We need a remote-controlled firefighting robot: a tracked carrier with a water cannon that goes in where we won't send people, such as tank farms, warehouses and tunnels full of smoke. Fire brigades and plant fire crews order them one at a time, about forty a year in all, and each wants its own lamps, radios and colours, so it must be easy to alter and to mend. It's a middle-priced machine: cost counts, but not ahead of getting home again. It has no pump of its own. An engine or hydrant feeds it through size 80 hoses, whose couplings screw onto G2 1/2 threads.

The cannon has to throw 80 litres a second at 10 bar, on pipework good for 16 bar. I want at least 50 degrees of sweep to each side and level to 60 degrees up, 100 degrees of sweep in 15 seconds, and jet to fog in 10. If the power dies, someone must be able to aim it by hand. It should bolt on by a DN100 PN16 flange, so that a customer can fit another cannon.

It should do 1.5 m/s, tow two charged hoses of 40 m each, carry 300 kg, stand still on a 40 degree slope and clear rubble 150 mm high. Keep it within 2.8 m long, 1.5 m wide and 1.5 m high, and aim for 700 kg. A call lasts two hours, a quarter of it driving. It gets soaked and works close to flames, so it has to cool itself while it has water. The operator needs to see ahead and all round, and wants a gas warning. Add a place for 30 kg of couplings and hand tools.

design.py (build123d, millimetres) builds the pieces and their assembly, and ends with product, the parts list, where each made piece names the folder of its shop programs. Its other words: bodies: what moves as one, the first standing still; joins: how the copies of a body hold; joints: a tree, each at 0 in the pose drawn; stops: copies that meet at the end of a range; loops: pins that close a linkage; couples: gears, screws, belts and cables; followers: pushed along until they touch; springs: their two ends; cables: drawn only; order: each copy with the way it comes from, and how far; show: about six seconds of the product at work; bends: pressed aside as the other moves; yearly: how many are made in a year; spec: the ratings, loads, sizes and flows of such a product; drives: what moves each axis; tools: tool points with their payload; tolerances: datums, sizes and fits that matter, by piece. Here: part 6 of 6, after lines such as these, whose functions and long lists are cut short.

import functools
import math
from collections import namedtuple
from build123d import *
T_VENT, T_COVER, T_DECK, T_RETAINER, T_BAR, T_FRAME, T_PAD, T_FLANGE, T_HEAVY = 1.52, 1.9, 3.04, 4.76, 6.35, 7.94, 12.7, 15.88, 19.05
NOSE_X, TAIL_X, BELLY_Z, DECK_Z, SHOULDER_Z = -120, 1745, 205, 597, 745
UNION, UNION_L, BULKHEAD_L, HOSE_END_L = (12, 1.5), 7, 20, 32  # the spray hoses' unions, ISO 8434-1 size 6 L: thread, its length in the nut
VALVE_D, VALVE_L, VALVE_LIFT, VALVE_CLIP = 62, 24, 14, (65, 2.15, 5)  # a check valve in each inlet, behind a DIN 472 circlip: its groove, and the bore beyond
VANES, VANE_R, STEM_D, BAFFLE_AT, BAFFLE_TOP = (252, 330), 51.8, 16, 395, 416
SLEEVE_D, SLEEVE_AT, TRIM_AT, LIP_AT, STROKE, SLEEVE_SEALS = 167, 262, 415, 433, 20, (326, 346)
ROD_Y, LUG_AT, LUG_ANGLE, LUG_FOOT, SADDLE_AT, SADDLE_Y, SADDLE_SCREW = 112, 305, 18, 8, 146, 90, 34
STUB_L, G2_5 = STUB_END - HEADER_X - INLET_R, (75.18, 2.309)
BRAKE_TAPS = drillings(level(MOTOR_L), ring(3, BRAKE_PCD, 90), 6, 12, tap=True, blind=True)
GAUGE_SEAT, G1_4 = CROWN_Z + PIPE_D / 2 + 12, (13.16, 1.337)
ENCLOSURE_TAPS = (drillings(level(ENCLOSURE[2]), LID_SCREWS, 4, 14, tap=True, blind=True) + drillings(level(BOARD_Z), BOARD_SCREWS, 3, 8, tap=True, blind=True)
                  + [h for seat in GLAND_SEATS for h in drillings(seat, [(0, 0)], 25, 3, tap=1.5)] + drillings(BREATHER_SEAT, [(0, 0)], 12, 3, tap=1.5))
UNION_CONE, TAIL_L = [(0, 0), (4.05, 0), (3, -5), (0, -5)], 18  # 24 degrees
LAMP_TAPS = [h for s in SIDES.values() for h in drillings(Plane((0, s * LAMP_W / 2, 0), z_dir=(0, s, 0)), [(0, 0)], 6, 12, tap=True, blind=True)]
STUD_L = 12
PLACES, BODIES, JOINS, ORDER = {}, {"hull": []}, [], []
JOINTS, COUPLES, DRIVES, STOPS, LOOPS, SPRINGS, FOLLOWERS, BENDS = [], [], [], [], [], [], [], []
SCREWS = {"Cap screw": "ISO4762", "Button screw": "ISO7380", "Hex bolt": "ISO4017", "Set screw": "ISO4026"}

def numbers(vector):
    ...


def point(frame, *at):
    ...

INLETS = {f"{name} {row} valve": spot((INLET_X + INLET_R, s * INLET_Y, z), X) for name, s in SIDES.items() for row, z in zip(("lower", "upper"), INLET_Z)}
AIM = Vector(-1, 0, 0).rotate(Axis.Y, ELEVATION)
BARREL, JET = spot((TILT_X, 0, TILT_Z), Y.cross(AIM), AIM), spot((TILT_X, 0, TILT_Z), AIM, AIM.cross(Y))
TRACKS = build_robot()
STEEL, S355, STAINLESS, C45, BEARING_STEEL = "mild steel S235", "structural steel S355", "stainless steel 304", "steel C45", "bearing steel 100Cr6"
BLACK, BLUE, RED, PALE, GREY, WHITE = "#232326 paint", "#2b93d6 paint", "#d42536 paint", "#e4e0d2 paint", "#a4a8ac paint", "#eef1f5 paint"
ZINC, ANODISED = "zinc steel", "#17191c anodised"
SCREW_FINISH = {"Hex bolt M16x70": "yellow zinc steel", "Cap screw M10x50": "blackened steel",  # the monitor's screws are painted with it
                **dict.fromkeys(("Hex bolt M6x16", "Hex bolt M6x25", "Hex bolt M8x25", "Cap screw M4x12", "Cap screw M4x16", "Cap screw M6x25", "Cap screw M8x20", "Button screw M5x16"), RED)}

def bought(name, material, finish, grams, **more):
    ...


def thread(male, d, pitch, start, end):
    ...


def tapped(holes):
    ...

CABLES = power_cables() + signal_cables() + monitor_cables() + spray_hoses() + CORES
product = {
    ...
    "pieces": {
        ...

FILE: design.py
        "Reducer output": bought("bevel-helical gearbox 25:1, hollow shaft 35, 450 N m", "steel", "steel", 2300),
        "Reducer input": bought("bevel-helical gearbox 25:1, hollow shaft 35, 450 N m", "steel", "steel", 1050),
        "Track motor stator": bought("brushless motor 48 V 3.5 kW 3500 rpm, ribbed 120 frame, IP65, with Hall sensors and encoder", "aluminium", BLACK, 9500, threads=tapped(BRAKE_TAPS)),
        "Track motor rotor": bought("brushless motor 48 V 3.5 kW 3500 rpm, ribbed 120 frame, IP65, with Hall sensors and encoder", "steel", "steel", 4500),
        "Brake body": bought("spring-applied brake 32 N m with latching hand release, 48 V 40 W, IP65, bore 20, 148 x 54.9", STEEL, ZINC, 4000),
        "Brake disc": bought("spring-applied brake 32 N m with latching hand release, 48 V 40 W, IP65, bore 20, 148 x 54.9", "steel", "steel", 415),
        "Taper bearing inner ring": bought("tapered roller bearing 30208 J2, greased", BEARING_STEEL, "steel", 281),
        "Taper bearing outer ring": bought("tapered roller bearing 30208 J2, greased", BEARING_STEEL, "steel", 139),
        "Shaft seal": bought("rotary shaft seal 55 x 85 x 8, double lip", "rubber NBR", "black rubber", 48),
        "Hand shaft seal": bought("rotary shaft seal 14 x 24 x 7, double lip, stainless spring", "rubber NBR", "black rubber", 4),
        "Shaft nut": bought("bearing lock nut KM8, M40 x 1.5, self-locking", "steel", "steel", 85, threads=[thread(False, 40, 1.5, 0, 9)]),
        "Drive key": bought("round-ended feather key 10 x 8 x 70", C45, "steel", 43),
        "Swivel key": bought("round-ended feather key 8 x 7 x 32", C45, "steel", 13),
        "Clutch key": bought("round-ended feather key 5 x 5 x 16", C45, "steel", 3),
        "Pivot bush": bought("wrapped composite bush 20 x 23 x 8", "bronze", "bronze", 6),
        "Check valve body": bought("spring-loaded cartridge check valve 62 x 24, stainless with EPDM seals, 25 bar", STAINLESS, "stainless steel", 180),
        "Check valve disc": bought("spring-loaded cartridge check valve 62 x 24, stainless with EPDM seals, 25 bar", STAINLESS, "stainless steel", 80),
        "Valve circlip": bought("bore circlip DIN 472 62 x 2, stainless", "stainless spring steel 301", "stainless steel", 12, flexible=True),
        "Drain valve": bought("automatic drain valve M12 x 1, shuts above 0.5 bar", "brass", "brass", 25, threads=[thread(True, 12, 1, 0, -9)]),
        "Lamp grommet": bought("push-in rubber grommet for a 20 mm hole, 20 x 15, 3 mm panel", "rubber", "black rubber", 2, flexible=True),
        "Aerial grommet": bought("push-in rubber grommet for a 12 mm hole, 12 x 7, 3 mm panel", "rubber", "black rubber", 1, flexible=True),
        "Shelf grommet": bought("push-in rubber grommet for a 60 mm hole, 60 x 52, 3 mm panel", "rubber", "black rubber", 9, flexible=True),
        "Blind grommet": bought("blind push-in rubber grommet for a 12 mm hole, 3 mm panel", "rubber", "black rubber", 1.3, flexible=True),
        "Bonded seal": bought("bonded seal M6, 6.7 x 11 x 1, nitrile, 400 bar", "steel", ZINC, 0.35),
        "Charging socket": bought("charging socket, 2 poles, 30 A, IP68 with its cap, for a 22 mm hole", "PA6", "black plastic", 40, threads=[thread(True, 22, 1, 0, -14)]),
        "Dog pin": bought("half-length grooved pin ISO 8745 5 x 24", "steel", "steel", 3.6),
        "Hub pin": bought("slotted spring pin ISO 8752 6 x 20, stainless", "stainless spring steel 301", "stainless steel", 2.8),
        "Lever pin": bought("slotted spring pin ISO 8752 5 x 28", "spring steel", "steel", 2.7),
        "Gland nut M16": bought("thin panel nut M16x1.5, hexagon 19, 2.8 thick, brass", "brass", "nickel", 2.6, threads=[thread(False, 16, 1.5, 0, 2.8)]),
        "Swivel bearing inner ring": bought("thin section ball bearing 61822-2RS, 110 x 140 x 16", BEARING_STEEL, "steel", 230),
        "Swivel bearing outer ring": bought("thin section ball bearing 61822-2RS, 110 x 140 x 16", BEARING_STEEL, "steel", 270),
        "Four-point bearing inner ring": bought("thin section bearing 110 x 140 x 16, four-point, 26 kN radial, 65 kN axial", BEARING_STEEL, "steel", 235),
        "Four-point bearing outer ring": bought("thin section bearing 110 x 140 x 16, four-point, 26 kN radial, 65 kN axial", BEARING_STEEL, "steel", 285),
        "Monitor motor": bought("DC motor 24 V 120 W 3000 rpm, IP67, shaft 10", "steel", RED, 1900),
        "Monitor motor rotor": bought("DC motor 24 V 120 W 3000 rpm, IP67, shaft 10", "steel", "steel", 700),
        "Nozzle actuator": bought("electric linear actuator 24 V, 2500 N, 6 mm/s, stroke 40, with end switches", "aluminium", RED, 4200),
        "Nozzle rod": bought("electric linear actuator 24 V, 2500 N, 6 mm/s, stroke 40, with end switches", "brass", "brass", 300, threads=[thread(True, 10, 1.5, LUG_AT + 2, LUG_AT + 30)]),
        "Position transmitter": bought("absolute rotary position transmitter 24 V, 0 to 10 V over 350 degrees, with two cam limit switches, shaft 8 on sealed ball bearings", "aluminium", "black paint", 140),
        "Transmitter shaft": bought("absolute rotary position transmitter 24 V, 0 to 10 V over 350 degrees, with two cam limit switches, shaft 8 on sealed ball bearings", "steel", "steel", 50),
        "Circlip": bought("shaft circlip DIN 471 17 x 1", "spring steel", "blackened steel", 1),
        "Axle circlip": bought("shaft circlip DIN 471 20 x 1.2, zinc-plated", "spring steel", ZINC, 1.5),
        "Motor pin": bought("spring pin ISO 8752 3 x 16", "spring steel", "steel", 0.6),
        "Grease nipple": bought("short grease nipple M6", "steel", RED, 3, threads=[thread(True, 6, 1, 0, -5)]),
        "Pressure gauge": bought("back-entry pressure gauge 63, 0 to 25 bar, G1/4, stainless, front flange", STAINLESS, "polished stainless steel", 160, threads=[thread(True, *G1_4, 0, -11)]),
        "Battery": bought("LiFePO4 battery pack 51.2 V 80 Ah, 160 A, IP67 with plug poles, with fuse, BMS, protection and thermistors", "steel", "dark grey paint", 42000),
        "Motor controller": bought("brushless motor controller 48 V 150 A, CAN, with precharge and a brake output regulated to 48 V 2 A, IP67 with plugs", "aluminium", "aluminium", 2400),
        "Contactor": bought("sealed DC contactor 400 A, coil 48 V, IP67, with terminal boots", "PBT", "black plastic", 450),
        "Main fuse": bought("covered fuse block 80 V DC with minus bar, IP67: main fuse 355 A, branches of 30, 20, 7.5, 5 and 3 A", "PBT", "black plastic", 420),
        "Converter 24 V": bought("DC-DC converter 48 V to 24 V 25 A, common minus, current-limited, fused, potted, IP67", "aluminium", "aluminium", 1000),
        "Control converter": bought("DC-DC converter 48 V to 24 V 10 A, common minus, fused, potted, IP67", "aluminium", "aluminium", 350),
        "Converter 12 V": bought("DC-DC converter 48 V to 12 V 10 A, fused, potted, IP67", "aluminium", "aluminium", 300),
        "Radio": bought("radio link for remote control, serial, 12 V 5 W, IP67", "aluminium", "black paint", 380),
        "Video radio": bought("radio link for video, two aerials, 40 Mbit/s, Ethernet with PoE, 8 W, IP67", "aluminium", "black paint", 450),
        "Network switch": bought("Ethernet switch, 12 V in, three PoE ports of 30 W, IP67 with M12 plugs", "aluminium", "black paint", 350),
        "Bulkhead plug": bought("circular connector for a 22 mm hole, socket and plug, 7 poles, 15 A, IP68", "PA6", "black plastic", 35, threads=[thread(True, 22, 1, 0, -STUD_L)]),
        "Monitor plug": bought("circular power connector for a 22 mm hole, socket and plug, 5 poles, 30 A, for 4 mm2, IP68", "PA6", "black plastic", 40, threads=[thread(True, 22, 1, 0, -STUD_L)]),
        "Camera plug": bought("Ethernet feed-through connector for a 22 mm hole, with its plug, IP68", "PA6", "black plastic", 30, threads=[thread(True, 22, 1, 0, -STUD_L)]),
        "Aerial plug": bought("coaxial feed-through connector for a 16 mm hole, with its plug, IP68", "brass", "nickel", 65, threads=[thread(True, 16, 1, 0, -STUD_L)]),
        "Fan": bought("axial fan 120 x 120 x 38, 24 V 7 W, 185 m3/h, IP68", "PBT", "black plastic", 230),
        "Drive fan": bought("axial fan 92 x 92 x 38, 24 V 12 W, 170 m3/h, IP68", "PBT", "black plastic", 190),
        "Enclosure": bought("die-cast enclosure 228 x 140 x 78, IP66, with gasket", "aluminium", "#e9e7ee paint", 750, threads=tapped(ENCLOSURE_TAPS)),
        "Enclosure lid": bought("die-cast enclosure 228 x 140 x 78, IP66, with gasket", "aluminium", "#e9e7ee paint", 350),
        "Gland M25": bought("cable gland M25 x 1.5 with multi-hole insert", "PA6", "black plastic", 16, threads=[thread(True, 25, 1.5, 0, -7)]),
        "Gland M16": bought("brass cable gland M16 x 1.5", "brass", "nickel", 22, threads=[thread(True, 16, 1.5, 0, -7)]),
        "Gland nut": bought("brass lock nut M25x1.5 for a cable gland", "brass", "nickel", 9, threads=[thread(False, 25, 1.5, 0, 4)]),
        "Conduit elbow": bought("elbow cable gland M25 x 1.5, IP68, with strain relief, sealing insert 2 x 8 and corrugated conduit", "PA6", "black plastic", 35, threads=[thread(True, 25, 1.5, 0, -7)]),
        "Conduit insert": bought("elbow cable gland M25 x 1.5, IP68, with strain relief, sealing insert 2 x 8 and corrugated conduit", "rubber NBR", "black rubber", 3),
        "Breather": bought("drain and breather plug M12 x 1.5, IP66", "PA6", "black plastic", 3, threads=[thread(True, 12, 1.5, 0, -7)]),
        "Hose tail": bought("straight stud union M12 x 1 to M12 x 1.5, 24 degree cone, size 6 L", STAINLESS, "stainless steel", 26, threads=[thread(True, 12, 1, 0, -9), thread(True, *UNION, TAIL_L, TAIL_L - 10)]),
        "Hose end": bought("crimped hose end DN5 with swivel nut M12 x 1.5 and sealing cone, size 6 L, 250 bar", STAINLESS, "stainless steel", 32, threads=[thread(False, *UNION, -UNION_L, 0)]),
        "Spray nozzle": bought("flat spray nozzle M12 x 1", STAINLESS, "stainless steel", 20, threads=[thread(True, 12, 1, 0, -9)]),
        "Tail nozzle": bought("flat spray nozzle with bulkhead union M12 x 1.5, size 6 L", STAINLESS, "stainless steel", 32, threads=[thread(True, *UNION, 0, -BULKHEAD_L)]),
        "Spray head": bought("water curtain spray head with bulkhead union M12 x 1.5, size 6 L", STAINLESS, "chrome", 90, threads=[thread(True, *UNION, 0, -BULKHEAD_L)]),
        "Spray nut": bought("thin panel nut M12x1.5, hexagon 17, 4 thick, brass", "brass", "nickel", 5, threads=[thread(False, *UNION, 0, 4)]),
        "Panel nut": bought("thin panel nut M22x1, hexagon 25, 3 thick, brass", "brass", "nickel", 4.5, threads=[thread(False, 22, 1, 0, 3)]),
        "Towing eye": bought("eye bolt DIN580 M12, 340 kg, steel C15E, zinc-plated", "steel", ZINC, 163, threads=[thread(True, 12, 1.75, 0, -20.5)]),
        "Headlamp": bought("LED work lamp 24 V 27 W, IP67", "aluminium", "#c9ccce paint", 480, threads=tapped(LAMP_TAPS)),
        "Front camera": bought("driving camera for light and heat on a pillar, Ethernet with PoE, 6 W, IP67", "aluminium", BLACK, 700),
        "Strobe": bought("LED strobe 24 V 4 W", "PC", "#dfe3ee plastic", 60),
        "Battery meter": bought("battery meter 48 V for a 22 mm hole", "PC", "black plastic", 30, threads=[thread(True, 22, 1, 0, -14)]),
        "Key switch": bought("key selector switch 22 mm, 2 NO", "PA6", "black plastic", 60, threads=[thread(True, 22, 1, 0, -14)]),
        "Stop button": bought("mushroom emergency stop button IP67 for a 22 mm hole, 2 NC", "PA6", "red plastic", 55, threads=[thread(True, 22, 1, 0, -14)]),
        "Isolator": bought("battery isolator 60 V DC, 400 A continuous, two M12 studs with boots, removable key, IP67", "PA6", "black plastic", 520, threads=[thread(True, 22, 1, 12, -T_COVER)]),
        "Isolator key": bought("battery isolator 60 V DC, 400 A continuous, two M12 studs with boots, removable key, IP67", "PA6", "red plastic", 22),
        "Camera base": bought("pan and tilt camera for light and heat with two servo motors, Ethernet with PoE, 24 W, IP66", "aluminium", WHITE, 1500),
        "Camera yoke": bought("pan and tilt camera for light and heat with two servo motors, Ethernet with PoE, 24 W, IP66", "aluminium", WHITE, 1100),
        "Camera head": bought("pan and tilt camera for light and heat with two servo motors, Ethernet with PoE, 24 W, IP66", "aluminium", WHITE, 950),
        "Camera lens": bought("pan and tilt camera for light and heat with two servo motors, Ethernet with PoE, 24 W, IP66", "glass", "black plastic", 15),
        "Aerial": bought("glass-fibre aerial on a spring foot, 520 long", "GRP", "black plastic", 260, threads=[thread(True, 16, 1, 0, -STUD_L)]),
        "Whip aerial": bought("whip aerial with magnet foot", "steel", BLACK, 35),
        "Gas sensor base": bought("gas detector 24 V 2 W, RS485", "aluminium", BLACK, 250, threads=[thread(True, 16, 1, 0, -STUD_L)]),
        "Gas sensor head": bought("gas detector 24 V 2 W, RS485", STAINLESS, "chrome", 350),
        "Beacon base": bought("LED beacon 24 V 5 W with sounder", "ABS", "white plastic", 220, threads=[thread(True, 16, 1, 0, -STUD_L)]),
        "Beacon dome": bought("LED beacon 24 V 5 W with sounder", "PC", "#f0301c plastic", 90),
        "Weld nut": bought("hexagon weld nut DIN 929 M8", STEEL, BLACK, 6, threads=[thread(False, 8, 1.25, -0.9, 6.5)]),
        "Basket spacer": bought("spacer sleeve 8.4 x 16 x 24", "steel", BLACK, 27),
        "Wheel bearing inner ring": bought("sealed ball bearing 6204-2RS, 20 x 47 x 14, greased for life", BEARING_STEEL, "steel", 31),
        "Wheel bearing outer ring": bought("sealed ball bearing 6204-2RS, 20 x 47 x 14, greased for life", BEARING_STEEL, "steel", 79),
        "Worm bearing inner ring": bought("angular contact ball bearing 7004 AC, 20 x 42 x 12", BEARING_STEEL, "steel", 21),
        "Worm bearing outer ring": bought("angular contact ball bearing 7004 AC, 20 x 42 x 12", BEARING_STEEL, "steel", 46),
        "Worm shim": bought("shim ring 30 x 42 x 0.5, steel, DIN 988; made up to between 0.1 and 0.9 at assembly", "steel", "steel", 2.6),
        "Hand bearing inner ring": {"bought": "BEARING 6003"},
        "Hand bearing outer ring": {"bought": "BEARING 6003"},
        "Dust ring": {"bought": "ORING 115x2"},
        "Swivel O-ring": {"bought": "ORING 103x3"},
        "Cap O-ring": {"bought": "ORING 108x3"},
        "Muzzle O-ring": {"bought": "ORING 114x3"},
        "Sleeve O-ring": {"bought": "ORING 125x3"},
        "Lever O-ring": {"bought": "ORING 16x2"},
        "Lid O-ring": {"bought": "ORING 143x3"},
        "Dowel": {"bought": "ISO2338 10x30"},
        "Stop pin": {"bought": "ISO2338 8x24"},
        "Lock nut M10": {"bought": "ISO7040 M10", "finish": ZINC},
        "Lock nut M12": {"bought": "ISO7040 M12", "finish": ZINC},
        "Lock nut M16": {"bought": "ISO7040 M16", "finish": ZINC},
        "Baffle nut": {"bought": "ISO7040 M12", "material": STAINLESS, "finish": "stainless steel"},
        "Nut M16 thin": {"bought": "ISO4035 M16", "finish": ZINC},
        "Nut M16x1": {"bought": "ISO4035 M16x1", "finish": ZINC},
        "Tension rod": {"bought": "ROD M16x400", "finish": ZINC},
        "Washer M6": {"bought": "ISO7089 M6", "finish": ZINC},
        "Washer M8": {"bought": "ISO7089 M8", "finish": ZINC},
        "Washer M10": {"bought": "ISO7089 M10", "finish": ZINC},
        "Washer M12": {"bought": "ISO7089 M12", "finish": ZINC},
        "Washer M16": {"bought": "ISO7089 M16", "finish": ZINC},
        "Clinch nut M4": {"bought": "CLINCH M4"},
        "Clinch nut M5": {"bought": "CLINCH M5"},
        "Clinch nut M6": {"bought": "CLINCH M6"},
        **{name: {"bought": f"{SCREWS[name.rpartition(' ')[0]]} {name.rpartition(' ')[2]}", "finish": SCREW_FINISH.get(name, ZINC)} for name in PLACES if name.rpartition(" ")[0] in SCREWS},
    },
    "bodies": BODIES, "joins": JOINS, "joints": JOINTS, "stops": STOPS, "loops": LOOPS, "couples": COUPLES, "followers": FOLLOWERS, "springs": SPRINGS, "bends": BENDS, "drives": DRIVES, "order": ORDER,
    "cables": CABLES,
    "tolerances": {"together": [["Worm wheel", "Stop dog"]]},
    "tools": [{"on": "Nozzle sleeve-1", "at": point(JET, 0, 0, LIP_AT), "payload_kg": 3},  # the water in barrel and nozzle
              {"on": "Belly-1", "at": [800, 0, DECK_Z], "payload_kg": 300}],
    "show": [{"move": {"left drive": 240, "right drive": 240, "camera pan": 40}, "seconds": 1.5},
             {"move": {"pan": 45, "tilt": 40, "camera tilt": 30, "left lower valve": VALVE_LIFT, "right lower valve": VALVE_LIFT}, "seconds": 1.5},
             {"move": {"nozzle": -STROKE, "pan": -45, "camera pan": -45}, "seconds": 2},
             {"move": {"nozzle": STROKE, "pan": 0, "tilt": 10, "camera pan": 0, "camera tilt": 10, "left drive": 0, "right drive": 480}, "seconds": 1.5}],
    "spec": {"grams": 700000,
             "volts": 51, "size": [2470, 1340, 1310], "mates": [[f"Inlet stub-{k + 1}", "G2 1/2"] for k in range(len(PLACES["Inlet stub"]))],
             "flows": [{"of": "water", "bar": 12, "in": point(INLETS["left lower valve"], 12, 12, STUB_L - 2), "out": point(JET, 58, 0, BAFFLE_TOP), "open": {"left lower valve": VALVE_LIFT}, "shut": {"left lower valve": 0}}],
             "loads": [{"on": "Nozzle body-1", "newtons": 3600, "way": numbers(-AIM)}, {"in": "Main pipe-1", "bar": 16}]},  # the jet's recoil at 80 L/s, and the pipework's rating
}
